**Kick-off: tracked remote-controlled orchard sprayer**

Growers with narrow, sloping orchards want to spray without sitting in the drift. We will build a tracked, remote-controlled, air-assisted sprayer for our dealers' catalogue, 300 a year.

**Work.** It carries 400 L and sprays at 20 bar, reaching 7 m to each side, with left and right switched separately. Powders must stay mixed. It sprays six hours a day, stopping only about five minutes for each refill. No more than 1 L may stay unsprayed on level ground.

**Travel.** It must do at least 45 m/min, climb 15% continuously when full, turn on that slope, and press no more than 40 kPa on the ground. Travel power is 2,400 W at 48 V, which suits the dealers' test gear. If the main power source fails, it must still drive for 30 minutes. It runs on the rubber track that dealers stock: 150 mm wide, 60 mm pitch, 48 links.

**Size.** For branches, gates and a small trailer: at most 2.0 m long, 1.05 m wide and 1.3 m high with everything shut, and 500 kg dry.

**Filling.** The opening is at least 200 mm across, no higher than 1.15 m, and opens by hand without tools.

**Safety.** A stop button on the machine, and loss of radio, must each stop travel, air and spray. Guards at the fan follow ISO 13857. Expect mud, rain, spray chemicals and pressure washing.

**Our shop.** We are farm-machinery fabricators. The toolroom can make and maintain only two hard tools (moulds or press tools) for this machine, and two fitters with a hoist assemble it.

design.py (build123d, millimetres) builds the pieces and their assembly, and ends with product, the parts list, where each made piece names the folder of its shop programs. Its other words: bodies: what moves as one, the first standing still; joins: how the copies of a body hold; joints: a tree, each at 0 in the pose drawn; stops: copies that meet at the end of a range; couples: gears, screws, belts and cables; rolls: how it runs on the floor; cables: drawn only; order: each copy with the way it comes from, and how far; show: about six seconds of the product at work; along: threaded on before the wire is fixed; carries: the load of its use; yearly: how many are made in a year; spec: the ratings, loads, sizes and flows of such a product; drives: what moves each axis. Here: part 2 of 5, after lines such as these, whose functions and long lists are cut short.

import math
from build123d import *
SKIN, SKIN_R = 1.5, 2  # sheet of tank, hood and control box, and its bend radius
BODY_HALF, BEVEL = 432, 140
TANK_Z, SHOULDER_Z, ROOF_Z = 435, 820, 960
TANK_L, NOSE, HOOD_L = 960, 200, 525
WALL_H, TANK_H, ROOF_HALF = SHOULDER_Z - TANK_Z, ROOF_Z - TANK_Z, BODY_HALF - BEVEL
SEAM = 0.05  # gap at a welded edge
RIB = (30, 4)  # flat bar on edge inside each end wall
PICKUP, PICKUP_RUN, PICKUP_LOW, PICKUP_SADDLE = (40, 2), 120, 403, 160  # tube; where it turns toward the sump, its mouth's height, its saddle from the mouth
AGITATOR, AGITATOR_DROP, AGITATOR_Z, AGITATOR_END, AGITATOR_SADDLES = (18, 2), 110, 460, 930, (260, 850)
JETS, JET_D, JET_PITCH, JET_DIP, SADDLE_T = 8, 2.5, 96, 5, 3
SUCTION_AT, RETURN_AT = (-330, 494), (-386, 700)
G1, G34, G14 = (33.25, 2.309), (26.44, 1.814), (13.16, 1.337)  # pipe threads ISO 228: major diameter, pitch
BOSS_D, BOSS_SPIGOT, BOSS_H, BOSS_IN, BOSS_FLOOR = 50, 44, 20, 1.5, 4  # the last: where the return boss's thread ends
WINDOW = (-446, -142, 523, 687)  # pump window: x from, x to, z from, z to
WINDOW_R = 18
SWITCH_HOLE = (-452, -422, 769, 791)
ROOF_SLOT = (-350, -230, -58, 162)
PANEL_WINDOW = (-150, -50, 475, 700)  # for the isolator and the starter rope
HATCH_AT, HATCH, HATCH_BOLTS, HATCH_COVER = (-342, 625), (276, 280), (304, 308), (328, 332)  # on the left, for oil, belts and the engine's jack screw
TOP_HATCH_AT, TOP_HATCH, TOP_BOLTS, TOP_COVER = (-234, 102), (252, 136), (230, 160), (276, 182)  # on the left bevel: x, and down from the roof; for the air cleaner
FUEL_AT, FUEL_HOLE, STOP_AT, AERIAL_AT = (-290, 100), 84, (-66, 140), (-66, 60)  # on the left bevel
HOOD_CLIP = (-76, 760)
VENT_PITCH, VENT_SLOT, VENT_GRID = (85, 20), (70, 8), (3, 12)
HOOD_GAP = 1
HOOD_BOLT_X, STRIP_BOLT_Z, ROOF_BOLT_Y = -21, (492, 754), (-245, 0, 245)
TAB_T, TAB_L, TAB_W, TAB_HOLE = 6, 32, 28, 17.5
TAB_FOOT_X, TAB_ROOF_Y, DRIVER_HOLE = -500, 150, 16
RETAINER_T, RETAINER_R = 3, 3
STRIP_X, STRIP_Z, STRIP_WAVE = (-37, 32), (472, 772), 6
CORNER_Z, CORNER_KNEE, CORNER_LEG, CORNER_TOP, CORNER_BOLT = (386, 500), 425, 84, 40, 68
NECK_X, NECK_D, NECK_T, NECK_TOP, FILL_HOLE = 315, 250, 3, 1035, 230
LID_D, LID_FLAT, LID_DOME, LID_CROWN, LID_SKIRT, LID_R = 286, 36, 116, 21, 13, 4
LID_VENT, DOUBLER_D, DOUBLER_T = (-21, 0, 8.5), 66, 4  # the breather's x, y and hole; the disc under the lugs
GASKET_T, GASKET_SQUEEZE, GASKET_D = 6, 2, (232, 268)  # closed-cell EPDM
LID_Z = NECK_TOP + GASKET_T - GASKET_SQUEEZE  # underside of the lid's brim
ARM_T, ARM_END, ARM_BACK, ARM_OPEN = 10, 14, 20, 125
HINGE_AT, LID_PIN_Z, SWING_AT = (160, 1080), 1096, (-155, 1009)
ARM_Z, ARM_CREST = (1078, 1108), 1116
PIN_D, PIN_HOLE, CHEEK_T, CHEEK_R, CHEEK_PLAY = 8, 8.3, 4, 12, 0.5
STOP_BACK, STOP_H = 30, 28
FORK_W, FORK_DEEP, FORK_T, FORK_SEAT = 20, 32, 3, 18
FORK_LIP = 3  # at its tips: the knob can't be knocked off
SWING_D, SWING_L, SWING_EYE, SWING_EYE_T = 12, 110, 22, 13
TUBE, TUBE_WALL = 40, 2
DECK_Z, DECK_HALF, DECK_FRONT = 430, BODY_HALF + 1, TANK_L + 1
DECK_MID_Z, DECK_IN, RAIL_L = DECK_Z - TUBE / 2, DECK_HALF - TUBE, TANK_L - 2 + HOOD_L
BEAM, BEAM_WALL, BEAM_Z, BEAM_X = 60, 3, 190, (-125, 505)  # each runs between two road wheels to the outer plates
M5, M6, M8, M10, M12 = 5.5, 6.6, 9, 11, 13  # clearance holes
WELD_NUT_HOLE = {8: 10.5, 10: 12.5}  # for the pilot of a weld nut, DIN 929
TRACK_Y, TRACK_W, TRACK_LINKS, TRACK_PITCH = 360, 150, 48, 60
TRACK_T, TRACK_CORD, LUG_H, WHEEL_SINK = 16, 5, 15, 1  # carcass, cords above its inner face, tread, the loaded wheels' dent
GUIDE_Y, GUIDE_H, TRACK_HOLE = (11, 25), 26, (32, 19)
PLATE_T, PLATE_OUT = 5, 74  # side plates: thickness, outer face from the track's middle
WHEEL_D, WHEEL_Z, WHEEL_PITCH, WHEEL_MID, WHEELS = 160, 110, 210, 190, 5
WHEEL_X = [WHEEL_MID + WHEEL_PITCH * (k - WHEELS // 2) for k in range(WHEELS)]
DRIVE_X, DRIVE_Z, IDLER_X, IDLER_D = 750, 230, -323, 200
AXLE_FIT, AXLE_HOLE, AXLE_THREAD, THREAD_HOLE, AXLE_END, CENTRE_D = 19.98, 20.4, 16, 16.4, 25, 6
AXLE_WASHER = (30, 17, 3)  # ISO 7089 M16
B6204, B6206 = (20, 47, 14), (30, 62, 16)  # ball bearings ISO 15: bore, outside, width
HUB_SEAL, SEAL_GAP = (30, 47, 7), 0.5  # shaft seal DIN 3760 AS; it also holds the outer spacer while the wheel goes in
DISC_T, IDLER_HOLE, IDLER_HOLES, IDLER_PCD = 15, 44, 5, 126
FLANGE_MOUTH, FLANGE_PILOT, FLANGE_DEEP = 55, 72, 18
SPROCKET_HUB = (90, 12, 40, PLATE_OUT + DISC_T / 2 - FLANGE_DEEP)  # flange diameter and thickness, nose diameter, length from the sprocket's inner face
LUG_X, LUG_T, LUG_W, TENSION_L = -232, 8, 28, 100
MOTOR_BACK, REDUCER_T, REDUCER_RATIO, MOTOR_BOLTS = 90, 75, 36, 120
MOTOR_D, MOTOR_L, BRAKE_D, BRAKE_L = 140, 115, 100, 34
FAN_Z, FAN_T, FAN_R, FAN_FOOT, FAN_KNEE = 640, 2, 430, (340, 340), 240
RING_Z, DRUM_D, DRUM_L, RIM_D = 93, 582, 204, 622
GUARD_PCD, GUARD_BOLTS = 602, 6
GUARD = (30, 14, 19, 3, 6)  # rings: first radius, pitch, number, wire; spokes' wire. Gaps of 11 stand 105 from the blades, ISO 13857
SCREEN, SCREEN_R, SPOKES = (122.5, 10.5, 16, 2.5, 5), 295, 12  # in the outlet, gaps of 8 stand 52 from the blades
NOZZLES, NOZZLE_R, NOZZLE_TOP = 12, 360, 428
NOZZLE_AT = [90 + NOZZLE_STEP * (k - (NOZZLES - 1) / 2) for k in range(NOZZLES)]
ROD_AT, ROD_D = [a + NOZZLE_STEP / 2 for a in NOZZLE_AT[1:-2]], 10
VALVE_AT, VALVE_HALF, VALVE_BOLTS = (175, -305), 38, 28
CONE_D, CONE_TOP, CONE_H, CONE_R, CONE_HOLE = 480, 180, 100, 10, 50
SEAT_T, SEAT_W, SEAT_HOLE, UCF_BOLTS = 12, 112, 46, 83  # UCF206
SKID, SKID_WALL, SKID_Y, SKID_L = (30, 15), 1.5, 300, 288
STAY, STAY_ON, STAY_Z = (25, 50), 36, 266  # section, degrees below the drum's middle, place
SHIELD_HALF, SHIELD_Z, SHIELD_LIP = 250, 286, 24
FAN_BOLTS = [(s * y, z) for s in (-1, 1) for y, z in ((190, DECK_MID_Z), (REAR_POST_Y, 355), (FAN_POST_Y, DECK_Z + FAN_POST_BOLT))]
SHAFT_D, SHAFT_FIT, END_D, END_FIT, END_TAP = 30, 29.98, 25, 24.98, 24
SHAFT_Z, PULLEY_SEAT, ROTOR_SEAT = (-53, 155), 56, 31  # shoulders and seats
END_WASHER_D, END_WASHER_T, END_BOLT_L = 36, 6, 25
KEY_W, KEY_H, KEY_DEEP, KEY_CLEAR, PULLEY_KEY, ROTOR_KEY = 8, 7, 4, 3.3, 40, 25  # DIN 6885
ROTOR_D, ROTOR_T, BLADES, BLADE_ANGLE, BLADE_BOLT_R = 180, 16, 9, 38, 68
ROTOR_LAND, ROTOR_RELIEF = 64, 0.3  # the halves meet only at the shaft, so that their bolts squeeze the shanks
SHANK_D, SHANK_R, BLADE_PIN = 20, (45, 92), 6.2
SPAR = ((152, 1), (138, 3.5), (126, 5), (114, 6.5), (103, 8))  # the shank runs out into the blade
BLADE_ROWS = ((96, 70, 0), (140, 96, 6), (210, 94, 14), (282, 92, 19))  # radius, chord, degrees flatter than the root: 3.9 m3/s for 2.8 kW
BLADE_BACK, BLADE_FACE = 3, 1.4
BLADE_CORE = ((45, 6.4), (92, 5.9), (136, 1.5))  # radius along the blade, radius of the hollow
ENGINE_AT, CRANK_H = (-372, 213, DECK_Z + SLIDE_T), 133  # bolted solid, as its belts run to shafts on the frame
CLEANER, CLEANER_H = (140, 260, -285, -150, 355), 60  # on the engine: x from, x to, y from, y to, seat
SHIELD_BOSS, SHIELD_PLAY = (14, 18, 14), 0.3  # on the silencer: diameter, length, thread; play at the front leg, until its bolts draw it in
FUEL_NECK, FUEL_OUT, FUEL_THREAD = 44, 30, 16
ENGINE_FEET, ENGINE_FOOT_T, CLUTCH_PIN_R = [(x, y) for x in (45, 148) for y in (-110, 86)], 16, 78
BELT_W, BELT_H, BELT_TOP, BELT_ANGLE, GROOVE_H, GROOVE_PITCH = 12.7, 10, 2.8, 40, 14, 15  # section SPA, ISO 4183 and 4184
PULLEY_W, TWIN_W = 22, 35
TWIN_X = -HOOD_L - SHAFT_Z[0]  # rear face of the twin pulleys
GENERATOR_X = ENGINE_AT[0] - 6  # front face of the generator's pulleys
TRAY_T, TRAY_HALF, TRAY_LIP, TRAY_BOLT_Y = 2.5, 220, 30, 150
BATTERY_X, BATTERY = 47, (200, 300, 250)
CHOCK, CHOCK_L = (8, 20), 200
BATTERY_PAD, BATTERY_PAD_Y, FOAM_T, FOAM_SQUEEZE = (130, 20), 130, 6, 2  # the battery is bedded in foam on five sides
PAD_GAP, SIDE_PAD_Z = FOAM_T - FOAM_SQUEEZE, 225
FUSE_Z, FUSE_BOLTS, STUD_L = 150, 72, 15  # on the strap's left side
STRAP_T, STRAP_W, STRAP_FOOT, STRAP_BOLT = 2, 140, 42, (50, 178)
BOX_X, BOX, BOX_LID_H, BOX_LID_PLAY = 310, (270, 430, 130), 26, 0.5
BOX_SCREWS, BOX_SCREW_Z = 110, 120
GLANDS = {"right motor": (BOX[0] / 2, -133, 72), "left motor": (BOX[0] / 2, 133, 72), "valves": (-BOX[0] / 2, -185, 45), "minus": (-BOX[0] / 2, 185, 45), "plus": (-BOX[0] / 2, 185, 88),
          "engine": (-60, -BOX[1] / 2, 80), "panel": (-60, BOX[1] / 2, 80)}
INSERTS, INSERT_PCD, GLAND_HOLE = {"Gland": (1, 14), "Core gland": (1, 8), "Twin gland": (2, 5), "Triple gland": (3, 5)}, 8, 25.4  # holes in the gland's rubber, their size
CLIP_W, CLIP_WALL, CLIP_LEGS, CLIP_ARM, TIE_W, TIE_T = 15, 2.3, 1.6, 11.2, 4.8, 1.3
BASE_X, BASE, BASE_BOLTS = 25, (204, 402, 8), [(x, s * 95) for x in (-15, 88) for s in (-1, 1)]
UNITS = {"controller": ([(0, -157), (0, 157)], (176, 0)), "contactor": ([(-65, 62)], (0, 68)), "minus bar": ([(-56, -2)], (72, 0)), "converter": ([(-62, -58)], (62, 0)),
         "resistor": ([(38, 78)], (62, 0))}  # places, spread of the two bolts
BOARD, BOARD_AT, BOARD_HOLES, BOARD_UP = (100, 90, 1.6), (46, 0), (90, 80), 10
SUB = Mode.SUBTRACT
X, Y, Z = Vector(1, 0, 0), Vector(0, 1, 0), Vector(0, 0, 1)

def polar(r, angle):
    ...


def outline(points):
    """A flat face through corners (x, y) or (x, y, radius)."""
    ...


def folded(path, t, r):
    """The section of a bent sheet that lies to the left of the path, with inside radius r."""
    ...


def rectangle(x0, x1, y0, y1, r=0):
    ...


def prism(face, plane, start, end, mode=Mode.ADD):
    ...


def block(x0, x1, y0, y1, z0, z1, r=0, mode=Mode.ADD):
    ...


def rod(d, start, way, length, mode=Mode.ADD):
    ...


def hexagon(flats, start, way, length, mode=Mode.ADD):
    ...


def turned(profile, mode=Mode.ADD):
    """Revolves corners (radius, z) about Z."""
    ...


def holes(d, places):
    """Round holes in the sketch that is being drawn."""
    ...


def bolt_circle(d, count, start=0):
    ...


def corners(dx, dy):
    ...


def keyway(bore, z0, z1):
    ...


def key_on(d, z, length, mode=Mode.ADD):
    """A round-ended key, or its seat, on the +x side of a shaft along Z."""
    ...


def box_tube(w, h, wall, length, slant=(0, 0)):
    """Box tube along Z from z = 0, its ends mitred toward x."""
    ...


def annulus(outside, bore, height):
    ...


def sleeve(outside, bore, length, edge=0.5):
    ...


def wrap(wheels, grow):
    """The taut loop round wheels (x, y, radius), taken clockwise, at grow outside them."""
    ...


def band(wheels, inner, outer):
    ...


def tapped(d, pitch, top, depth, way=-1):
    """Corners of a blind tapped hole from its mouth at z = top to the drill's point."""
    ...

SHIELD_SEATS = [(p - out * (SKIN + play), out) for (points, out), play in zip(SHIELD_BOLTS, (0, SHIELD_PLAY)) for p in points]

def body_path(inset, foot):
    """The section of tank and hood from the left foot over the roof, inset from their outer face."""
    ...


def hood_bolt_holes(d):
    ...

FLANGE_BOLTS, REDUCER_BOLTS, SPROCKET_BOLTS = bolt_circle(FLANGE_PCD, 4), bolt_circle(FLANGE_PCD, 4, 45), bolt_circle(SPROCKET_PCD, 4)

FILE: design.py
def make_agitator_cap():
    with BuildPart() as cap:
        rod(AGITATOR[0], (0, 0, 0), Z, SKIN)
    return cap.part


def saddle(d, z):
    """Stands on the tank's floor under a pipe at that height."""
    half, high = d / 2 + 6, z - TANK_Z - SKIN
    with BuildPart() as plate:
        with BuildSketch():
            add(rectangle(-half, half, 0, high - 4))
            holes(d, [(0, high)])
        extrude(amount=SADDLE_T)
    return plate.part


def make_pickup_saddle():
    return saddle(PICKUP[0], SUCTION_AT[1])


def make_agitator_saddle():
    return saddle(AGITATOR[0], AGITATOR_Z)


RIB_L = {"front": WALL_H - SKIN - 5, "rear": TANK_H - 2 * SKIN - 1}


def rib(length):
    with BuildPart() as bar:
        with BuildSketch():
            Rectangle(*RIB)
        extrude(amount=length)
    return bar.part


def make_front_rib():
    return rib(RIB_L["front"])


def make_rear_rib():
    return rib(RIB_L["rear"])


BOSS_OUTSIDE = [(BOSS_SPIGOT / 2, -BOSS_IN), (BOSS_SPIGOT / 2, 0), (BOSS_D / 2, 0), (BOSS_D / 2, BOSS_H)]


def boss(thread):
    with BuildPart() as socket:
        turned(BOSS_OUTSIDE + [(thread[0] / 2, BOSS_H), (thread[0] / 2, -BOSS_IN)])
    return socket.part


def make_tank_boss():
    return boss(G1)


def make_return_boss():
    """The agitator is narrower than its thread, and is welded to the floor under it."""
    thread, bore = G34[0] / 2, AGITATOR[0] / 2 - AGITATOR[1]
    with BuildPart() as socket:
        turned(BOSS_OUTSIDE + [(thread, BOSS_H), (thread, BOSS_FLOOR), (bore, BOSS_FLOOR), (bore, -BOSS_IN)])
    return socket.part


def make_neck():
    return annulus(NECK_D, NECK_D - 2 * NECK_T, NECK_TOP - ROOF_Z)


LID_INSIDE = [(LID_FLAT, LID_CROWN), (LID_DOME * 0.68, LID_CROWN * 0.72), (LID_DOME, 0), (LID_D / 2 - SKIN, 0), (LID_D / 2 - SKIN, SKIN - LID_SKIRT)]


def make_lid():
    with BuildPart() as lid:
        revolve(Plane.XZ * folded([(0, LID_CROWN)] + LID_INSIDE, SKIN, LID_R), Axis.Z)
        rod(LID_VENT[2], (*LID_VENT[:2], LID_CROWN), Z, SKIN, SUB)
    return lid.part


def make_lid_doubler():
    with BuildPart() as disc:
        with BuildSketch():
            Circle(DOUBLER_D / 2)
            holes(LID_VENT[2], [LID_VENT[:2]])
        extrude(amount=DOUBLER_T)
    return disc.part


def make_lid_gasket():
    return annulus(GASKET_D[1], GASKET_D[0], GASKET_T)


FORK_BACK, FORK_H = SWING_AT[0] + FORK_SEAT, ARM_Z[1] - ARM_Z[0]


def make_lid_arm():
    """Drawn in the machine's y and z."""
    y, z = HINGE_AT
    with BuildPart() as arm:
        with BuildSketch():
            add(outline([(FORK_BACK, ARM_Z[0]), (FORK_BACK + 30, ARM_Z[0], 60), (-60, ARM_Z[0] + 2, 200), (y - 50, ARM_Z[0], 60), (y - 22, z - ARM_END, 20), (y + ARM_END, z - ARM_END, ARM_END), (y + ARM_END, z + ARM_BACK, 6),
                         (y - 32, z + ARM_BACK, 25), (-10, ARM_CREST, 400), (FORK_BACK + 30, ARM_Z[1] - 2, 100), (FORK_BACK, ARM_Z[1] - 2)]))
            holes(PIN_HOLE, [HINGE_AT, (0, LID_PIN_Z)])
        extrude(amount=ARM_T)
    return arm.part


def make_arm_fork():
    with BuildPart() as fork:
        with BuildSketch():
            add(rectangle(-FORK_W / 2, FORK_W / 2, 0, FORK_DEEP))
            add(rectangle(FORK_T - FORK_W / 2, FORK_W / 2 - FORK_T, FORK_T, FORK_DEEP), mode=SUB)
        extrude(amount=FORK_H + FORK_LIP)
        block(-FORK_W / 2, FORK_W / 2, 0, FORK_DEEP - FORK_LIP, FORK_H, FORK_H + FORK_LIP, mode=SUB)
    return fork.part


def cheek(points, pin):
    with BuildPart() as plate:
        with BuildSketch():
            add(outline(points))
            holes(PIN_HOLE, [pin])
        extrude(amount=CHEEK_T)
    return plate.part


ARM_GAP, EYE_GAP = ARM_T / 2 + CHEEK_PLAY, SWING_EYE_T / 2 + CHEEK_PLAY
HINGE_FOOT, CLEVIS_FOOT = (math.sqrt((NECK_D / 2) ** 2 - gap**2) for gap in (ARM_GAP, EYE_GAP))
STOP_TOP = HINGE_AT[1] + (ARM_BACK - STOP_BACK * math.sin(math.radians(ARM_OPEN))) / math.cos(math.radians(ARM_OPEN))


def make_hinge_cheek():
    (y, z), low = HINGE_AT, ROOF_Z + 12
    return cheek([(HINGE_FOOT, low), (y + STOP_BACK, low, 40), (y + STOP_BACK, z + CHEEK_R, 3), (y - CHEEK_R, z + CHEEK_R, 10), (y - CHEEK_R, low + 42, 3), (HINGE_FOOT, low + 42)], HINGE_AT)


def make_clevis_cheek():
    y, z = SWING_AT
    return cheek([(-CLEVIS_FOOT, z - CHEEK_R - 6), (-CLEVIS_FOOT, z + CHEEK_R + 1), (y - CHEEK_R - 1, z + CHEEK_R + 1, 12), (y - CHEEK_R - 1, z - CHEEK_R - 6, 12)], SWING_AT)


def make_lid_lug():
    foot, top = LID_Z + LID_CROWN + SKIN, LID_PIN_Z + CHEEK_R
    return cheek([(-CHEEK_R - 4, foot), (CHEEK_R + 4, foot), (CHEEK_R - 1, top, 10), (1 - CHEEK_R, top, 10)], (0, LID_PIN_Z))


def make_arm_stop():
    half = ARM_GAP + CHEEK_T
    with BuildPart() as stop:
        block(-half, half, -STOP_H, 0, 0, CHEEK_T)
    return stop.part


# ---------------------------------------------------------------- hood and retainers
LEFT_BEVEL = Plane((0, ROOF_HALF, ROOF_Z), x_dir=X, z_dir=(0, 1, 1))  # its y runs down from the roof


def make_hood():
    low = lambda x0, x1, z0, z1: (x0, x1, z0 - TANK_Z, z1 - TANK_Z)
    x0, x1, z0, z1 = low(*WINDOW)
    with BuildPart() as hood:
        prism(folded(body_path(0, DECK_Z - TANK_Z), SKIN, SKIN_R), Plane.YZ, -HOOD_L, -HOOD_GAP)
        with BuildSketch(Plane.XZ.offset(BODY_HALF)):
            add(outline([(x0, z0, 2), (x1, z0, WINDOW_R), (x1, z1, WINDOW_R), (x0, z1, 2)]))
            add(rectangle(*low(*SWITCH_HOLE), 1))
        extrude(amount=-SKIN, mode=SUB)
        with BuildSketch(Plane.XZ.offset(-BODY_HALF)):
            add(rectangle(*low(*PANEL_WINDOW), WINDOW_R))
            with Locations((HATCH_AT[0], HATCH_AT[1] - TANK_Z)):
                RectangleRounded(*HATCH, WINDOW_R)
                with GridLocations(*HATCH_BOLTS, 2, 2):
                    Circle(8.7 / 2)  # clinch nuts M6
            with Locations((HOOD_CLIP[0], HOOD_CLIP[1] - TANK_Z)):
                Circle(5 / 2)  # clinch stud M5
        extrude(amount=SKIN, mode=SUB)
        with BuildSketch(Plane(LEFT_BEVEL.origin - Z * TANK_Z, x_dir=X, z_dir=LEFT_BEVEL.z_dir)):
            with Locations(TOP_HATCH_AT):
                RectangleRounded(*TOP_HATCH, WINDOW_R)
                with GridLocations(*TOP_BOLTS, 2, 2):
                    Circle(8.7 / 2)  # clinch nuts M6
            for d, place in ((22.4, STOP_AT), (12.4, AERIAL_AT)):  # IEC 60947-5-1, 22 mm; M12
                with Locations(place):
                    Circle(d / 2)
        extrude(amount=-SKIN, mode=SUB)
        block(*ROOF_SLOT, TANK_H - SKIN, TANK_H, 3, SUB)
        hood_bolt_holes(M10)
    return hood.part


def make_hatch_cover():
    with BuildPart() as cover:
        with BuildSketch():
            RectangleRounded(*HATCH_COVER, 12)
            holes(M6, corners(*HATCH_BOLTS))
            with GridLocations(*VENT_PITCH, *VENT_GRID):
                SlotOverall(*VENT_SLOT, mode=SUB)
        extrude(amount=SKIN)
    return cover.part


def make_top_cover():
    """The fuel filler stands out through it, with room for the engine's travel."""
    with BuildPart() as cover:
        with BuildSketch():
            RectangleRounded(*TOP_COVER, 12)
            holes(M6, corners(*TOP_BOLTS))
            holes(FUEL_HOLE, [Vector(FUEL_AT) - Vector(TOP_HATCH_AT)])
        extrude(amount=SKIN)
    return cover.part


def make_hood_tab():
    with BuildPart() as tab:
        with BuildSketch():
            add(outline([(0, -TAB_W / 2), (TAB_L, -TAB_W / 2, 8), (TAB_L, TAB_W / 2, 8), (0, TAB_W / 2)]))
            holes(6, [(TAB_HOLE, 0)])
        extrude(amount=TAB_T)
    return tab.part


def make_side_strip():
    (rear, front), (low, high) = STRIP_X, STRIP_Z
    middle, half = (low + high) / 2, (high - low) / 2
    wave = [(rear, middle + half - 45, 60), (rear - STRIP_WAVE / 2, middle + 70, 120), (rear + STRIP_WAVE, middle, 300), (rear - STRIP_WAVE / 2, middle - 70, 120), (rear, middle - half + 45, 60)]
    with BuildPart() as strip:
        with BuildSketch():
            add(outline([(rear, low, 3), (front, low, 14), (front, high, 14), (rear, high, 3), *wave]))
            for z in STRIP_BOLT_Z:
                add(rectangle(rear - M10, HOOD_BOLT_X + M10 / 2, z - M10 / 2, z + M10 / 2, M10 / 2), mode=SUB)
        extrude(amount=RETAINER_T)
    return strip.part


def make_corner_retainer():
    """Origin on its outer corner; the legs run along -x and +y."""
    low, high = CORNER_Z
    with BuildPart() as corner:
        prism(folded([(-CORNER_LEG, 0), (0, 0), (0, CORNER_LEG)], RETAINER_T, RETAINER_R), Plane.XY, low, high)
        for plane, s, way in ((Plane.XZ, -1, Y), (Plane.YZ, 1, -X)):
            prism(outline([(s * CORNER_LEG, CORNER_KNEE), (s * CORNER_LEG, high), (s * CORNER_TOP, high)]), plane, -RETAINER_T, 0, SUB)
            rod(M10, plane.from_local_coords((s * CORNER_BOLT, DECK_MID_Z, 0)), way, RETAINER_T, SUB)
    return corner.part


# ---------------------------------------------------------------- fan; seen from the rear, x to the machine's right, y up, z rearward
HOOD_TABS = [(s * TAB_ROOF_Y, ROOF_Z - SKIN - TAB_HOLE - FAN_Z) for s in (-1, 1)]
VALVE_HOLES = [(s * VALVE_AT[0] + t * VALVE_BOLTS / 2, VALVE_AT[1]) for s in (-1, 1) for t in (-1, 1)]
SKID_AT = [(s * SKID_Y, SKID[1] / 2 - FAN_FOOT[1]) for s in (-1, 1)]


def fan_plate():
    half, down = FAN_FOOT
    return outline([(FAN_R, FAN_R, FAN_R), (-FAN_R, FAN_R, FAN_R), (-FAN_R, -FAN_KNEE, 10), (-half, -down, 10), (half, -down, 10), (FAN_R, -FAN_KNEE, 10)])


def make_deflector():
    with BuildPart() as plate:
        with BuildSketch():
            add(fan_plate())
            holes(CONE_HOLE, [(0, 0)])
            holes(WELD_NUT_HOLE[10], [(y, z - FAN_Z) for y, z in FAN_BOLTS])
            holes(M6, HOOD_TABS)
            holes(DRIVER_HOLE, VALVE_HOLES)
        extrude(amount=FAN_T)
    return plate.part


def make_nozzle_ring():
    with BuildPart() as plate:
        with BuildSketch():
            add(fan_plate())
            holes(DRUM_D - 2 * FAN_T, [(0, 0)])
            holes(DRIVER_HOLE, HOOD_TABS)
            holes(13.5, [polar(NOZZLE_R, a) for a in NOZZLE_AT])  # G1/4 stems
            holes(M5, VALVE_HOLES)
            with Locations(*SKID_AT):
                Rectangle(SKID[0] + 0.4, SKID[1], mode=SUB)
        extrude(amount=FAN_T)
    return plate.part


def make_drum():
    return annulus(DRUM_D, DRUM_D - 2 * FAN_T, DRUM_L)


def make_drum_rim():
    with BuildPart() as rim:
        with BuildSketch():
            Circle(RIM_D / 2)
            Circle(DRUM_D / 2 - FAN_T, mode=SUB)
            holes(M5, bolt_circle(GUARD_PCD, GUARD_BOLTS))
        extrude(amount=FAN_T)
    return rim.part


def make_spacer_rod():
    with BuildPart() as spacer:
        rod(ROD_D, (0, 0, 0), Z, RING_Z - FAN_T)
    return spacer.part


CONE_INSIDE = [(CONE_TOP / 2, CONE_H - FAN_T), (CONE_D / 2 - 15, 0), (CONE_D / 2, 0)]


def make_air_cone():
    """Turns the air outward, and carries the rear bearing."""
    with BuildPart() as cone:
        revolve(Plane.XZ * folded([(CONE_HOLE / 2, CONE_H - FAN_T)] + CONE_INSIDE, FAN_T, CONE_R), Axis.Z)
    return cone.part


def make_bearing_seat():
    with BuildPart() as seat:
        with BuildSketch():
            RectangleRounded(SEAT_W, SEAT_W, 12)
            holes(SEAT_HOLE, [(0, 0)])
            holes(10, corners(UCF_BOLTS, UCF_BOLTS))
        extrude(amount=SEAT_T)
    return seat.part


def make_air_shield():
    """Shuts the bottom of the outlet."""
    with BuildPart() as shield:
        prism(folded([(SHIELD_HALF, -SHIELD_LIP), (SHIELD_HALF, 0), (-SHIELD_HALF, 0), (-SHIELD_HALF, -SHIELD_LIP)], FAN_T, FAN_T), Plane.XY, 0, RING_Z - FAN_T)
    return shield.part


def make_skid():
    return box_tube(*SKID, SKID_WALL, SKID_L)


STAY_FOOT, STAY_HEAD = Vector(SKID_Y, SKID[1] - FAN_FOOT[1]), Vector(*polar(DRUM_D / 2, -STAY_ON))
STAY_L = (STAY_HEAD - STAY_FOOT).length
STAY_LEAN = (STAY_HEAD - STAY_FOOT).get_angle(Y)
STAY_ENDS = (-STAY_LEAN, 90 - STAY_ON - STAY_LEAN)


def make_stay():
    return box_tube(*STAY, SKID_WALL, STAY_L, STAY_ENDS)


SHAFT_ENDS = (SHAFT_Z[0] - PULLEY_SEAT, SHAFT_Z[1] + ROTOR_SEAT)
SHAFT_KEYS = ((SHAFT_Z[0] - PULLEY_SEAT / 2, PULLEY_KEY), (SHAFT_Z[1] + ROTOR_SEAT / 2, ROTOR_KEY))


def shaft_end(tip, shoulder):
    way = math.copysign(1, shoulder - tip)
    return [(END_FIT / 2 - 1, tip), (END_FIT / 2, tip + way), (END_FIT / 2, shoulder), (SHAFT_FIT / 2 - 0.5, shoulder), (SHAFT_FIT / 2, shoulder + way / 2)]


def make_fan_shaft():
    front, rear = SHAFT_ENDS
    with BuildPart() as shaft:
        turned(tapped(10, 1.5, front, END_TAP, 1)[::-1] + shaft_end(front, SHAFT_Z[0]) + shaft_end(rear, SHAFT_Z[1])[::-1] + tapped(10, 1.5, rear, END_TAP))
        for z, length in SHAFT_KEYS:
            key_on(END_D, z, length, SUB)
    return shaft.part


def make_end_washer():
    """Holds a pulley or the rotor on its keyed seat."""
    return annulus(END_WASHER_D, M10, END_WASHER_T)


def make_rotor_half():
    """The blades' sockets lie in its top face, at z = 0."""
    with BuildPart() as half:
        turned([(END_D / 2, 0), (ROTOR_LAND / 2, 0), (ROTOR_LAND / 2, -ROTOR_RELIEF), (ROTOR_D / 2, -ROTOR_RELIEF), (ROTOR_D / 2, 1 - ROTOR_T), (ROTOR_D / 2 - 1, -ROTOR_T), (END_D / 2 + 0.5, -ROTOR_T), (END_D / 2, 0.5 - ROTOR_T)])
        keyway(END_D, -ROTOR_T, 0)
        with BuildPart(mode=Mode.PRIVATE) as socket:
            r = SHANK_D / 2
            revolve(outline([(SHANK_R[0] - r, 0), (ROTOR_D, 0), (ROTOR_D, r), (SHANK_R[0] - r, r, r)]), Axis.X)
            rod(M6, (BLADE_BOLT_R, 0, 0), -Z, ROTOR_T)
        with PolarLocations(0, BLADES):
            add(socket.part, mode=SUB)
    return half.part


def blade_station(r, twist):
    """The plane of the section at radius r; its x runs along the chord to the leading edge."""
    return Plane((r, 0, 0), x_dir=(0, *polar(1, -twist)), z_dir=X)


def aerofoil(r, chord, twist):
    """The leading edge looks toward +y, the curved back toward +z."""
    rows, place = ((0.48, 0.42), (0.4, 0.8), (0.2, 1), (-0.1, 0.86), (-0.35, 0.56), (-0.49, 0.22)), blade_station(r, twist).from_local_coords
    return Wire([Edge.make_spline([place(p) for p in ((chord / 2, 0), *[(chord * u, height * v) for u, v in rows], (-chord / 2, 0))]) for height in (BLADE_BACK, -BLADE_FACE)])


def blade_solid():
    with BuildPart() as blade:
        add(Solid.make_loft([aerofoil(*row) for row in BLADE_ROWS], ruled=True))
        revolve(Plane.XZ * outline([(SHANK_R[0], 0), (SPAR[0][0], 0), *SPAR, (SHANK_R[1], SHANK_D / 2), (SHANK_R[0] + 0.05, SHANK_D / 2), BLADE_CORE[0]]), Axis.X)
    return blade.part


def blade_core(start):
    with BuildPart() as core:
        revolve(Plane.XZ * outline([(start, 0), (BLADE_CORE[-1][0], 0), *BLADE_CORE[::-1], *[(start, BLADE_CORE[0][1])] * (start < BLADE_CORE[0][0])]), Axis.X)
    return core.part


BLADE_PIN_WAY = Vector(0, *polar(1, 90 - BLADE_ANGLE))


def make_blade():
    """Along X from the fan's axis; the cross hole sets its pitch."""
    with BuildPart() as blade:
        add(blade_solid())
        add(blade_core(SHANK_R[0]), mode=SUB)
        rod(BLADE_PIN, X * BLADE_BOLT_R - BLADE_PIN_WAY * SHANK_D, BLADE_PIN_WAY, 2 * SHANK_D, SUB)
    return blade.part


# ---------------------------------------------------------------- battery tray and control box
TRAY_BOLTS = [(x, s * TRAY_BOLT_Y) for x in BEAM_X for s in (-1, 1)]
STRAP_BOLTS = corners(2 * STRAP_BOLT[0], 2 * STRAP_BOLT[1])
UNIT_BOLTS = [(x + s * dx / 2, y + s * dy / 2) for places, (dx, dy) in UNITS.values() for x, y in places for s in (-1, 1)]
BOARD_POSTS = [(BOARD_AT[0] + x, BOARD_AT[1] + y) for x, y in corners(*BOARD_HOLES)]


def make_tray():
    with BuildPart() as tray:
        prism(folded([(TRAY_HALF, -TRAY_LIP), (TRAY_HALF, 0), (-TRAY_HALF, 0), (-TRAY_HALF, -TRAY_LIP)], TRAY_T, TRAY_T), Plane.YZ, BEAM_X[0] - BEAM / 2, BEAM_X[1] + BEAM / 2)
        for x, y in TRAY_BOLTS + [(BATTERY_X + x, y) for x, y in STRAP_BOLTS]:
            rod(M8, (x, y, 0), -Z, TRAY_T, SUB)
        for x, y in BASE_BOLTS:
            rod(M6, (BOX_X + BASE_X + x, y, 0), -Z, TRAY_T, SUB)
    return tray.part


def make_battery_chock():
    with BuildPart() as chock:
        with BuildSketch():
            Rectangle(*CHOCK)
        extrude(amount=CHOCK_L)
    return chock.part


STRAP_HALF, STRAP_H = BATTERY[1] / 2 + PAD_GAP, BATTERY[2] + PAD_GAP


def make_battery_strap():
    half, high = STRAP_HALF, STRAP_H
    with BuildPart() as strap:
        prism(folded([(-half - STRAP_FOOT, 0), (-half, 0), (-half, high), (half, high), (half, 0), (half + STRAP_FOOT, 0)], STRAP_T, STRAP_T), Plane.YZ, -STRAP_W / 2, STRAP_W / 2)
        for x, y in STRAP_BOLTS:
            rod(M8, (x, y, 0), Z, STRAP_T, SUB)
        for s in (-1, 1):
            rod(5, (s * FUSE_BOLTS / 2, half, FUSE_Z), Y, STRAP_T, SUB)  # clinch studs M5
    return strap.part


def make_battery_pad():
    with BuildPart() as pad:
        with BuildSketch():
            Rectangle(*BATTERY_PAD)
        extrude(amount=FOAM_T)
    return pad.part

def trough(length, width, height):
    """A floor with its front and rear wall; two ends are welded in all round."""
    with BuildPart() as sheet:
        prism(folded([(-length / 2, height), (-length / 2, 0), (length / 2, 0), (length / 2, height)], SKIN, SKIN_R), Plane.XZ, -width / 2, width / 2)
    return sheet.part


def trough_end(length, height, *openings):
    half = length / 2 - SKIN - SEAM
    with BuildPart() as end:
        with BuildSketch():
            add(outline([(-half, SKIN, SKIN_R), (half, SKIN, SKIN_R), (half, height), (-half, height)]))
            for d, places in openings:
                holes(d, places)
        extrude(amount=SKIN)
    return end.part


def outward(point):
    """The way out through the wall of the box that the point lies on."""
    return Y * math.copysign(1, point[1]) if abs(point[1]) == BOX[1] / 2 else X * math.copysign(1, point[0])


def make_control_box():
    with BuildPart() as box:
        add(trough(*BOX))
        for point in GLANDS.values():
            if outward(point).X:
                rod(GLAND_HOLE, point, -outward(point), SKIN, SUB)
        for x, y in BASE_BOLTS:
            rod(M6, (BASE_X + x, y, 0), Z, SKIN, SUB)
    return box.part


def make_box_end():
    return trough_end(BOX[0], BOX[2], (GLAND_HOLE, [GLANDS["panel"][::2]]), (6.4, [(s * BOX_SCREWS / 2, BOX_SCREW_Z) for s in (-1, 1)]))  # clinch nuts M5


BOX_LID = [side + 2 * (SKIN + BOX_LID_PLAY) for side in BOX[:2]]
SEAL_OUTSIDE, SEAL_INSIDE = [side + 2 * BOX_LID_PLAY for side in BOX[:2]], (BOX[0] - 24, BOX[1] - 24, 5)
BOX_LID_Z = BOX[2] + FOAM_T - FOAM_SQUEEZE + SKIN  # its top face


def make_box_lid():
    return trough(*BOX_LID, BOX_LID_H)


def make_lid_end():
    return trough_end(BOX_LID[0], BOX_LID_H, (M5, [(s * BOX_SCREWS / 2, BOX_LID_Z - BOX_SCREW_Z) for s in (-1, 1)]))


def make_box_seal():
    with BuildPart() as seal:
        with BuildSketch():
            Rectangle(*SEAL_OUTSIDE)
            RectangleRounded(*SEAL_INSIDE, mode=SUB)
        extrude(amount=FOAM_T)
    return seal.part


def make_base_plate():
    """Carries the electrics, and leads their heat to the tray."""
    with BuildPart() as base:
        with BuildSketch():
            RectangleRounded(*BASE[:2], 6)
            holes(6, BASE_BOLTS)
            holes(5, UNIT_BOLTS)
            holes(3, BOARD_POSTS)
        extrude(amount=BASE[2])
    return base.part


def make_mixing_board():
    with BuildPart() as board:
        with BuildSketch():
            Rectangle(*BOARD[:2])
            holes(3.2, corners(*BOARD_HOLES))
        extrude(amount=BOARD[2])
    return board.part


# ---------------------------------------------------------------- bought: fasteners and bearings
FLANGED = {5: (0.8, 8, 5.4, 11.8, 1), 6: (1, 10, 6.6, 14.2, 1.1), 8: (1.25, 13, 8.1, 18, 1.2), 10: (1.5, 15, 9.2, 22.3, 1.5)}  # DIN 6921, 6923: pitch, flats, height, flange, its edge
PLAIN_M12 = (18, 7.5, 10.8)  # ISO 4017, 4032: flats, head, nut
WELD_NUTS = {8: (14, 6.5, 0.9), 10: (17, 8, 1.15)}  # DIN 929: flats, height, length of the pilot
RIVET_HEAD = (14, 4.8)


def hex_head(flats, height, both=False):
    """A hexagon on z = 0 with its corners taken off."""
    hexagon(flats, (0, 0, 0), Z, height)
    r, drop = flats / 2, min(0.1 * flats, 0.3 * height)
    turned([(0, 0), *([(r, 0), (r + 0.2 * flats, drop)] if both else [(r + 0.2 * flats, 0)]), (r + 0.2 * flats, height - drop), (r, height), (0, height)], Mode.INTERSECT)


def shank(d, length, lead=0.6):
    turned([(0, 0), (d / 2, 0), (d / 2, lead - length), (d / 2 - lead, -length), (0, -length)])


def flanged_head(d, height):
    _, flats, _, flange, edge = FLANGED[d]
    hex_head(flats, height)
    turned([(0, 0), (flange / 2, 0), (flange / 2, edge), (flats / 2 - 0.1, edge + 0.22 * (flange - flats)), (0, edge + 0.22 * (flange - flats))])


def make_flange_bolt(d, length):
    with BuildPart() as bolt:
        flanged_head(d, FLANGED[d][2])
        shank(d, length)
    return bolt.part


def make_flange_nut(d):
    with BuildPart() as nut:
        flanged_head(d, d)
        rod(d, (0, 0, 0), Z, d, SUB)
    return nut.part


def make_tension_screw():
    with BuildPart() as bolt:
        hex_head(*PLAIN_M12[:2], both=True)
        shank(12, TENSION_L)
    return bolt.part


def plain_nut(d, flats, height):
    with BuildPart() as nut:
        hex_head(flats, height, both=True)
        rod(d, (0, 0, 0), Z, height, SUB)
    return nut.part


def make_tension_nut():
    return plain_nut(12, PLAIN_M12[0], PLAIN_M12[2])


def make_weld_nut(d):
    flats, height, pilot = WELD_NUTS[d]
    with BuildPart() as nut:
        add(plain_nut(d, flats, height))
        rod(WELD_NUT_HOLE[d] - 0.1, (0, 0, 0), -Z, pilot)
        rod(d + 1, (0, 0, 0), -Z, pilot, SUB)
    return nut.part


def make_knurled_nut():
    with BuildPart() as nut:
        turned([(3, 0), (6, 0), (6, 7.8), (12, 7.8), (12, 13.8), (3, 13.8)])
    return nut.part


def make_rivet(grip):
    r, high = RIVET_HEAD[0] / 2, RIVET_HEAD[1]
    dome = (r**2 + high**2) / 2 / high
    with BuildPart() as rivet:
        with BuildSketch(Plane.XZ):
            with BuildLine():
                RadiusArc((0, high), (r, 0), dome)
                Polyline((r, 0), (PIN_D / 2, 0), (PIN_D / 2, -grip), (r, -grip))
                RadiusArc((r, -grip), (0, -grip - high), dome)
                Line((0, -grip - high), (0, high))
            make_face()
        revolve(axis=Axis.Z)
    return rivet.part


def make_key(length):
    with BuildPart() as key:
        with BuildSketch():
            SlotOverall(length, KEY_W)
        extrude(amount=KEY_H)
        chamfer(key.faces().sort_by(Axis.Z)[0].edges() + key.faces().sort_by(Axis.Z)[-1].edges(), 0.3)
    return key.part


def make_axle_washer():
    return sleeve(*AXLE_WASHER, 0.1)


def make_axle_nut():
    flats, metal, height = 24, 14.8, 19.6
    with BuildPart() as nut:
        hex_head(flats, metal, both=True)
        turned([(0, metal), (11.3, metal), (11.3, height, 1.7), (0, height)])  # collar with the nylon ring
        rod(AXLE_THREAD, (0, 0, 0), Z, height, SUB)
    return nut.part


def make_reducer_screw():
    with BuildPart() as screw:
        turned([(0, 0), (6.5, 0), (6.5, 7.2), (5.8, 8), (0, 8)])
        shank(8, 16)
        hexagon(6, (0, 0, 8), -Z, 4.4, SUB)
    return screw.part


def make_clinch_nut():
    with BuildPart() as nut:
        turned([(3, -0.9), (4.35, -0.9), (4.35, 0), (5.5, 0), (5.5, 4), (3, 4)])
    return nut.part


BLIND_THREAD = 8.5


def make_blind_nut():
    with BuildPart() as nut:
        turned([(2.5, -0.9), (3.2, -0.9), (3.2, 0), (4.35, 0), (4.35, 11), (0, 11), (0, BLIND_THREAD), (2.5, BLIND_THREAD)])
    return nut.part


def make_clinch_stud():
    with BuildPart() as stud:
        turned([(0, 0), (2.5, 0), (2.5, STUD_L - 0.6), (1.9, STUD_L), (0, STUD_L)])
    return stud.part


def clip_eye(d):
    return Vector(d / 2 + CLIP_ARM, 0, d / 2 + CLIP_WALL)


def make_p_clip(d):
    """Origin under its screw; the cable runs along y."""
    eye = clip_eye(d)
    with BuildPart() as clip:
        block(-CLIP_W / 2, eye.X, -CLIP_W / 2, CLIP_W / 2, 0, CLIP_LEGS, 2)
        rod(d + 2 * CLIP_WALL - 0.2, eye - Y * CLIP_W / 2, Y, CLIP_W)
        rod(d, eye - Y * CLIP_W / 2, Y, CLIP_W, SUB)
        rod(6.4, (0, 0, 0), Z, CLIP_LEGS, SUB)
    return clip.part


def make_cable_tie(height, d):
    """Round a tube along z, and a bundle on its +y side."""
    r = 2 * TUBE_WALL
    a, b = TUBE / 2 - r, height / 2 - r
    with BuildPart() as tie:
        prism(band([(0, height / 2 + d / 2, d / 2), (a, b, r), (a, -b, r), (-a, -b, r), (-a, b, r)], 0, TIE_T), Plane.XY, -TIE_W / 2, TIE_W / 2)
        block(TUBE / 2 + TIE_T / 2, TUBE / 2 + 5.6, -4, 4, -3.95, 3.95, 1)  # head
    return tie.part


def make_board_post():
    with BuildPart() as post:
        hexagon(5.5, (0, 0, 0), Z, BOARD_UP)
        shank(3, 5, 0.3)
        rod(3, (0, 0, BOARD_UP), -Z, 6, SUB)
    return post.part


def make_board_screw():
    with BuildPart() as screw:
        turned([(0, 0), (2.8, 0), (2.8, 2.4, 1.3), (0, 2.4)])
        shank(3, 6, 0.36)
        block(-1.4, 1.4, -0.35, 0.35, 1, 2.4, mode=SUB)
        block(-0.35, 0.35, -1.4, 1.4, 1, 2.4, mode=SUB)
    return screw.part


def shoulder_d(size):
    return round(size[0] + 0.32 * (size[1] - size[0]), 1)


def make_inner_ring(size):
    return sleeve(shoulder_d(size), size[0], size[2], 0.1)


def make_outer_ring(size):
    return sleeve(size[1], shoulder_d(size) + 0.1, size[2], 0.3)


def make_hub_seal():
    """The air side, with the dust lip, lies on z = 0."""
    (r, outside), w = (d / 2 for d in HUB_SEAL[:2]), HUB_SEAL[2]
    with BuildPart() as seal:
        turned([(outside - 0.6, 0), (outside, 0.7), (outside, w - 0.7), (outside - 0.6, w), (outside - 2.2, w), (outside - 2.2, 2), (r + 2, 2), (r + 2.5, w - 0.4), (r + 1.6, w - 0.4),
                (r, 5), (r + 1.4, 1.8), (r, 0.7), (r, 0.3), (r + 1.5, 0)])
    return seal.part


def guard_wires(first, pitch, count, wire, spoke, start, end):
    """Rings that are welded on spokes; the spokes lie on z = 0."""
    section = lambda d, x, y: outline([(x + u, y + v) for u, v in bolt_circle(d / math.cos(math.pi / 6), 6)])
    with BuildPart() as wires:
        for k in range(SPOKES):
            prism(section(spoke, 0, spoke / 2), Plane.YZ.rotated((0, 0, 360 / SPOKES * k)), start, end)
        add([Solid.revolve(Plane.XZ * section(wire, first + pitch * k, spoke + wire / 2), 360, Axis.Z).rotate(Axis.Z, 180 / SPOKES) for k in range(count)])
    return wires.part


def make_guard():
    with BuildPart() as guard:
        add(guard_wires(*GUARD, 12, GUARD_PCD / 2 - 6))
        rod(2 * GUARD[0] - GUARD[1], (0, 0, 0), Z, GUARD[-1])
        for x, y in bolt_circle(GUARD_PCD, GUARD_BOLTS):
            rod(18, (x, y, 0), Z, GUARD[-1])
            rod(M5, (x, y, 0), Z, GUARD[-1], SUB)
    return guard.part


def make_outlet_screen():
    return guard_wires(*SCREEN, SCREEN[0] - SCREEN[3], SCREEN_R)


UCF_A = 108  # side of the flange
UCF_W = 80  # hub diameter at the flange
UCF_E = 83  # bolt spacing
UCF_HOLE = 12  # bolt hole
UCF_G = 14  # flange thickness
UCF_HUB = 31  # height of the housing
UCF_I = 18  # height of the bearing's middle
UCF_BORE = 30  # shaft diameter
UCF_SEAT = 62  # ball seat of the insert
UCF_B = 38.1  # inner ring's length
UCF_SHORT = 15.9  # inner ring from the middle to its short end
UCF_BO = 19  # insert's outer ring width
UCF_RIM = 39.7  # inner ring's outside
UCF_GRUB = 6  # two grub screws, 120 degrees apart
UCF_KEY = 3  # hexagon key for them
UCF_END = 5  # grub screws from the long end


def make_ucf_housing():
    with BuildPart() as housing:
        with BuildSketch():
            RectangleRounded(UCF_A, UCF_A, (UCF_A - UCF_E) / 2)
        extrude(amount=UCF_G)
        fillet(housing.edges().group_by(Axis.Z)[-1], 1.5)
        with Locations((0, 0, UCF_G)):
            Cone(UCF_W / 2 - 0.5, 0.46 * UCF_W, UCF_HUB - UCF_G, align=(Align.CENTER, Align.CENTER, Align.MIN))
        with Locations(Pos(0, 0, (UCF_G + UCF_HUB) / 2 + 1) * Rot(0, 0, -90) * Rot(0, 90, 0)):  # the grease nipple
            Cylinder(3.5, UCF_W / 2 + 4, align=(Align.CENTER, Align.CENTER, Align.MIN))
            Cylinder(2.2, UCF_W / 2 + 8, align=(Align.CENTER, Align.CENTER, Align.MIN))
        with Locations((0, 0, UCF_I)):
            Sphere(UCF_SEAT / 2 + 0.05, mode=Mode.SUBTRACT)  # the insert swivels in this seat
        with Locations((0, 0, UCF_I / 2)):
            Box(UCF_SEAT + 0.1, UCF_BO + 0.6, UCF_I, mode=Mode.SUBTRACT)  # the insert goes in here, turned on edge
        Cylinder(0.42 * UCF_A, 0.7 * UCF_G, mode=Mode.SUBTRACT)  # the back is hollow
        with GridLocations(UCF_E, UCF_E, 2, 2):
            Cylinder(UCF_HOLE / 2, 3 * UCF_G, mode=Mode.SUBTRACT)
    return housing.part


def make_ucf_outer_ring():
    with BuildPart() as ring:
        Sphere(UCF_SEAT / 2)
        Cylinder(UCF_SEAT, UCF_BO, mode=Mode.INTERSECT)
        Cylinder(UCF_RIM / 2 + 0.05, UCF_BO, mode=Mode.SUBTRACT)
        with Locations((0, 0, -UCF_BO / 2), (0, 0, UCF_BO / 2)):
            Cylinder(0.2 * UCF_RIM + 0.3 * UCF_SEAT, 2.4, mode=Mode.SUBTRACT)  # the seals lie a little deep
    return Pos(0, 0, UCF_I) * ring.part


def make_ucf_inner_ring():
    with BuildPart() as ring:
        Cylinder(UCF_RIM / 2, UCF_B, align=(Align.CENTER, Align.CENTER, Align.MIN))
        chamfer(ring.edges().filter_by(GeomType.CIRCLE), 0.6)
        Cylinder(UCF_BORE / 2, 3 * UCF_B, mode=Mode.SUBTRACT)
        for turn in (-100, 20):
            side = Pos(0, 0, UCF_B - UCF_END) * Rot(0, 0, turn) * Pos(UCF_RIM / 2, 0, 0) * Rot(0, 90, 0)
            with Locations(side):
                Cylinder(UCF_GRUB / 2, 1.6, mode=Mode.SUBTRACT)  # a grub screw, just under the surface
            with BuildSketch(Plane(side)):
                RegularPolygon(UCF_KEY / math.sqrt(3), 6)
            extrude(amount=-3, mode=Mode.SUBTRACT)
    return Pos(0, 0, UCF_I - UCF_SHORT) * ring.part


# ---------------------------------------------------------------- bought: tracks and their drives
TRACK_WHEELS = [(DRIVE_X, DRIVE_Z, IDLER_D / 2), *[(x, WHEEL_Z, WHEEL_D / 2 - WHEEL_SINK) for x in (WHEEL_X[-1], WHEEL_X[0])], (IDLER_X, DRIVE_Z, IDLER_D / 2)]
TREAD = [(-10, 75), (-10, 50), (-15, 38), (-15, 28), (-10, 22), (-10, 10), (10, 10), (10, 20), (24, 22), (38, 34), (38, 56), (20, 56), (19, 47), (15, 47), (10, 54), (10, 75)]  # a lug's foot: along, across


def make_track():
    """In the machine's x and z, its width along z; each link carries two hooked lugs."""
    cords = wrap(TRACK_WHEELS, TRACK_CORD)
    length = sum(edge.length for edge in cords)

    def link(k):
        """The frame at k pitches from the top of the sprocket: x along the track, z outward from its inner face."""
        s = k % TRACK_LINKS * length / TRACK_LINKS
        for edge in cords:
            if s <= edge.length:
                way = edge.tangent_at(s / edge.length)
                return Plane(edge.position_at(s / edge.length) - Z.cross(way) * TRACK_CORD, x_dir=way, z_dir=Z.cross(way)).location
            s -= edge.length

    with BuildPart() as tread:
        foot = outline([(u, v - 0.2) for u, v in TREAD])
        prism(foot, Plane.XY, TRACK_T - 9, TRACK_T + 1)
        extrude(Plane.XY.offset(TRACK_T + 1) * foot, amount=LUG_H - 1, taper=13)
    with BuildPart() as guides:
        for s in (-1, 1):
            prism(outline([(-14, 2), (14, 2), (6, -GUIDE_H), (-6, -GUIDE_H)]), Plane.XZ, s * GUIDE_Y[0], s * GUIDE_Y[1])
    with BuildPart() as hole:
        block(-TRACK_HOLE[0] / 2, TRACK_HOLE[0] / 2, -TRACK_HOLE[1] / 2, TRACK_HOLE[1] / 2, -4, TRACK_T + 1)
    links = range(TRACK_LINKS)
    with BuildPart() as track:
        prism(band(TRACK_WHEELS, 0, TRACK_T), Plane.XY, -TRACK_W / 2, TRACK_W / 2)
        add([link(k) * hole.part for k in links], mode=SUB)
        add([link(k + 0.5) * guides.part for k in links] + [link(k + 0.5) * Rot(0, 0, turn) * tread.part for k in links for turn in (0, 180)])
        split(bisect_by=Plane.XZ, keep=Keep.BOTTOM)  # the floor flattens the lugs under the end wheels
    return track.part


# The reducer's origin is on its mounting face; z points out through the side plate.
WHEEL_R, SHAFT_OUT = 78, PLATE_OUT - DISC_T / 2 - SPROCKET_HUB[1]  # final gear; the sprocket hub's shoulder
HUB_BEARING_Z = 2 * PLATE_OUT - FLANGE_DEEP
MOTOR_HOLES = [(x - MOTOR_BACK, y) for x, y in corners(MOTOR_BOLTS, MOTOR_BOLTS)]
MOTOR_SHAFT, MOTOR_FLANGE = 14, 10


def make_reducer():
    with BuildPart() as case:
        block(-MOTOR_BACK - 76, 0, -76, 76, -REDUCER_T, 0, 16)
        rod(2 * WHEEL_R + 16, (0, 0, 0), -Z, REDUCER_T)
        rod(FLANGE_PILOT, (0, 0, 0), Z, PLATE_T - 1)
        rod(2 * WHEEL_R + 4, (0, 0, -20), -Z, 24, SUB)  # oil room
        rod(28, (-MOTOR_BACK, 0, -20), -Z, 24, SUB)
        rod(SPROCKET_HUB[2] + 0.1, (0, 0, PLATE_T), -Z, 65, SUB)
        rod(84, (-MOTOR_BACK, 0, -REDUCER_T), Z, 28, SUB)  # planetary first stage
        rod(22.1, (-MOTOR_BACK, 0, -REDUCER_T), Z, REDUCER_T - 6, SUB)
        for x, y in REDUCER_BOLTS:
            rod(8, (x, y, 0), -Z, 16, SUB)
        for x, y in MOTOR_HOLES:
            rod(8, (x, y, -REDUCER_T), Z, 16, SUB)
    return case.part


def make_reducer_output():
    r, end = SPROCKET_HUB[2] / 2, HUB_BEARING_Z + B6206[2] - 1
    with BuildPart() as shaft:
        turned([(0, -58), (r, -58), (r, -43.8), (WHEEL_R, -43.8), (WHEEL_R, -20.2), (r, -20.2), (r, SHAFT_OUT), (SHAFT_D / 2, SHAFT_OUT), (SHAFT_D / 2, end - 1), (SHAFT_D / 2 - 1, end), (0, end)])
        key_on(SHAFT_D, SHAFT_OUT + 32, 56)
    return shaft.part


def make_reducer_input():
    with BuildPart() as pinion:
        turned([(0, -6.2), (11, -6.2), (11, -47.2), (41, -47.2), (41, 2 - REDUCER_T), (MOTOR_SHAFT / 2, 2 - REDUCER_T), (MOTOR_SHAFT / 2, 27 - REDUCER_T), (0, 27 - REDUCER_T)])
        block(0, MOTOR_SHAFT / 2 + 2.3, -2.5, 2.5, -REDUCER_T, 27 - REDUCER_T, mode=SUB)
    return pinion.part


def make_motor():
    """Case with its wound stator, Hall board and end bearings; the flange lies on z = 0."""
    r, half = MOTOR_D / 2, MOTOR_BOLTS / 2 + 12
    with BuildPart() as case:
        block(-half, half, -half, half, -MOTOR_FLANGE, 0, 12)
        turned([(0, 0), (r - 4, 0), (r - 4, -MOTOR_L, 6), (0, -MOTOR_L)])
        with BuildSketch(Plane.XY.offset(-30)):
            with PolarLocations(r - 3, 30):
                Rectangle(6, 4)  # cooling ribs
        extrude(amount=42 - MOTOR_L)
        turned([(0, 0), (10.05, 0), (10.05, -14), (60, -14), (60, -28), (38.6, -28), (38.6, -86), (60, -86), (60, 12 - MOTOR_L), (10.05, 12 - MOTOR_L), (10.05, -MOTOR_L), (0, -MOTOR_L)], SUB)
        for x, y in corners(MOTOR_BOLTS, MOTOR_BOLTS):
            rod(M8, (x, y, 0), -Z, MOTOR_FLANGE, SUB)
    return case.part


def make_motor_rotor():
    r, tail = MOTOR_SHAFT / 2, -MOTOR_L - BRAKE_L + 8
    with BuildPart() as rotor:
        turned([(0, 25), (r - 0.5, 25), (r, 24.5), (r, 0), (10, 0), (10, -14.2), (14, -14.2), (14, -28), (38, -28), (38, -86), (14, -86), (14, 12.2 - MOTOR_L), (10, 12.2 - MOTOR_L),
                (10, -MOTOR_L - 2), (38, -MOTOR_L - 2), (38, -MOTOR_L - 8), (10, -MOTOR_L - 8), (10, tail), (0, tail)])
        block(0, r + 2, -2.5, 2.5, 4, 22)  # key
    return rotor.part


def make_motor_brake():
    with BuildPart() as brake:
        turned([(40, -MOTOR_L), (BRAKE_D / 2, -MOTOR_L), (BRAKE_D / 2, -MOTOR_L - BRAKE_L, 5), (0, -MOTOR_L - BRAKE_L), (0, -MOTOR_L - BRAKE_L + 6), (11, -MOTOR_L - BRAKE_L + 6), (11, -MOTOR_L - 8.3), (40, -MOTOR_L - 8.3)])
    return brake.part


# ---------------------------------------------------------------- bought: engine, generator and belts
def grooves(pitch_d, places):
    top, half = pitch_d / 2 + BELT_TOP, BELT_W / 2
    low = half - GROOVE_H * math.tan(math.radians(BELT_ANGLE / 2))
    for z in places:
        turned([(top, z - half), (top, z + half), (top - GROOVE_H, z + low), (top - GROOVE_H, z - low)], SUB)


def make_pulley(pitch_d, width, count):
    rim = pitch_d / 2 + BELT_TOP
    with BuildPart() as pulley:
        add(sleeve(2 * rim, END_D, width))
        grooves(pitch_d, [width / 2 + GROOVE_PITCH * (k - (count - 1) / 2) for k in range(count)])
        if rim > 50:
            for z0, z1 in ((0, width / 2 - 4), (width / 2 + 4, width)):
                turned([(24, z0), (rim - GROOVE_H - 5, z0), (rim - GROOVE_H - 5, z1), (24, z1)], SUB)
        keyway(END_D, 0, width)
    return pulley.part


def make_belt(first_d, second_d, distance):
    low = BELT_W / 2 - BELT_H * math.tan(math.radians(BELT_ANGLE / 2))
    path = wrap([(0, 0, first_d / 2), (distance, 0, second_d / 2)], 0)
    start = Plane(path[0].position_at(0), x_dir=path[0].position_at(0), z_dir=path[0].tangent_at(0))
    with BuildPart() as belt:
        sweep(start * outline([(BELT_TOP, -BELT_W / 2), (BELT_TOP, BELT_W / 2), (BELT_TOP - BELT_H, low), (BELT_TOP - BELT_H, -low)]), Wire(path))
    return belt.part


def keyed_shaft(shoulder, length, keys):
    """The shaft of a bought machine along Z: a journal with a collar behind z = 0, then a keyed end with an M10 thread."""
    r = SHAFT_D / 2
    with BuildPart() as shaft:
        turned([(0, -40), (r + 5, -40), (r + 5, -30), (r, -30), (r, shoulder), (END_FIT / 2, shoulder), (END_FIT / 2, shoulder + length), *tapped(10, 1.5, shoulder + length, END_TAP)])
        key_on(END_D, shoulder + length / 2, keys)
    return shaft.part


def journal(origin, way):
    rod(SHAFT_D + 0.1, origin, -way, 30, SUB)
    rod(SHAFT_D + 12, Vector(origin) - way * 29.9, -way, 10.2, SUB)


CYLINDER = Plane((92, 0, CRANK_H), x_dir=X, z_dir=(0, *polar(1, 155)))  # it leans to the right
CLEANER_STUD = Vector(sum(CLEANER[:2]) / 2, sum(CLEANER[2:4]) / 2, CLEANER[4])
FUEL_FILLER = Plane(LEFT_BEVEL.from_local_coords(FUEL_AT) - Vector(ENGINE_AT), z_dir=LEFT_BEVEL.z_dir)  # where the neck passes the hood's skin
CRANK_SHOULDER = ENGINE_AT[0] - GENERATOR_X
CLUTCH_L = GENERATOR_X - PULLEY_W - TWIN_X


def make_engine():
    """Origin between the feet, under the shaft's flange; the shaft points to -x."""
    with BuildPart() as engine:
        block(25, 168, -128, 104, 0, ENGINE_FOOT_T, 12)
        block(20, 172, -88, 66, ENGINE_FOOT_T, CRANK_H, 14)
        rod(190, (8, 0, CRANK_H), X, 167)  # crankcase
        rod(2 * CLUTCH_PIN_R + 24, (0, 0, CRANK_H), X, 8)
        prism(rectangle(-55, 55, -55, 55, 40), CYLINDER, 0, 215)
        for k in range(9):
            prism(rectangle(-70, 70, -66, 66, 12), CYLINDER, 112 + 11 * k, 115 + 11 * k)  # cooling fins
        prism(rectangle(-64, 64, -58, 58, 10), CYLINDER, 215, 255)  # head
        prism(rectangle(-52, 52, -40, 40, 16), CYLINDER, 255, 288)  # valve cover
        rod(18, CYLINDER.from_local_coords((56, 0, 235)), CYLINDER.z_dir + X, 55)  # spark plug and its cap
        rod(36, (60, -205, 240), Z, 85)  # exhaust pipe
        rod(34, (150, -205, 240), Z, 60)  # carburettor
        for x in (45, 140):
            block(x, x + 22, -50, 50, CRANK_H, 285)  # tank brackets
        rod(26, (110, 60, 90), (0, 1, 0.5), 62)  # oil filler
        for x, y in ENGINE_FEET:
            rod(M10, (x, y, 0), Z, ENGINE_FOOT_T, SUB)
        journal((0, 0, CRANK_H), -X)
        rod(8, (0, 0, CRANK_H + CLUTCH_PIN_R), X, 16, SUB)
    return engine.part


def make_engine_covers():
    with BuildPart() as covers:
        rod(244, (175, 0, CRANK_H), X, 92)  # blower housing
        prism(rectangle(83, 175, -70, 70, 10), CYLINDER, 0, 215)
        rod(190, (267, 0, CRANK_H), X, 42)  # recoil starter
        for y, z in bolt_circle(130, 14):
            rod(14, (309, y, CRANK_H + z), -X, 8, SUB)
        block(280, 298, 55, 110, 190, 208, 6)  # pull handle
        block(*CLEANER[:4], 300, CLEANER[4], 20)  # base of the air cleaner
        rod(6, CLEANER_STUD, Z, CLEANER_H + 10)
        block(200, 250, -210, -165, 240, 300)  # throttle actuator
    return covers.part


def make_air_cleaner():
    """Cover and element come off together."""
    with BuildPart() as cleaner:
        block(*CLEANER, CLEANER[4] + CLEANER_H, 20)
        fillet(cleaner.faces().sort_by(Axis.Z)[-1].edges(), 8)
        rod(M6, CLEANER_STUD, Z, CLEANER_H, SUB)
    return cleaner.part


def make_silencer():
    """Its tail pipe ends in the roof slot and blows up and to the rear; the mouth is cut upright against rain."""
    foot, bend = Vector(100, -230, 410), Vector(100, -230, 475)
    with BuildPart() as tail:
        with BuildLine() as path:
            FilletPolyline(foot, bend, bend + Vector(-45, 0, 45), radius=32)
        with BuildSketch(Plane(foot)):
            Circle(16)
            Circle(14, mode=SUB)
        sweep(path=path.wire())
        split(bisect_by=Plane.YZ.offset(78))
    with BuildPart() as silencer:
        prism(rectangle(-295, -170, 325, 425, 22), Plane.YZ, 10, 120)
        rod(28, foot, Z, 15, SUB)
        add(tail.part)
        for k in range(5):
            block(10, 13, -275, -190, 340 + 11 * k, 345 + 11 * k, mode=SUB)  # louvres of its jacket
        for seat, out in SHIELD_SEATS:
            rod(SHIELD_BOSS[0], seat, -out, SHIELD_BOSS[1])
            chamfer(silencer.edges(Select.LAST).sort_by(Axis(seat, out))[-1], 1)  # leads the shield in
            rod(6, seat, -out, SHIELD_BOSS[2], SUB)
    return silencer.part


def make_fuel_tank():
    """It is filled from outside the hood, on the side away from the exhaust."""
    with BuildPart() as tank:
        block(25, 295, -130, 122, 285, 410, 35)
        fillet(tank.faces().sort_by(Axis.Z)[-1].edges(), 24)
        prism(Face(Wire.make_circle(FUEL_NECK / 2)), FUEL_FILLER, -85, FUEL_OUT)
        block(50, 270, -105, 97, 287, 395, 20, SUB)
        prism(Face(Wire.make_circle(FUEL_NECK / 2 - 3)), FUEL_FILLER, -110, FUEL_OUT, SUB)
    return tank.part


def make_fuel_cap():
    with BuildPart() as cap:
        with BuildSketch():
            Circle(30)
            holes(12, bolt_circle(66, 8))
        extrude(amount=FUEL_THREAD + 5)
        rod(FUEL_NECK, (0, 0, 0), Z, FUEL_THREAD, SUB)
    return cap.part


def make_fuel_collar():
    """Grips the neck, and sheds what is spilt over the outside of the hood."""
    r, tight = FUEL_NECK / 2, 0.5
    with BuildPart() as collar:
        turned([(r - tight, 6), (r + 28, 0), (r + 36, 0), (r + 36, 1.5), (r + 3, 9), (r + 3, 11), (r - tight, 11)])
    return collar.part


def make_crankshaft():
    return keyed_shaft(CRANK_SHOULDER, PULLEY_W + CLUTCH_L - 1, PULLEY_W + CLUTCH_L - 6)
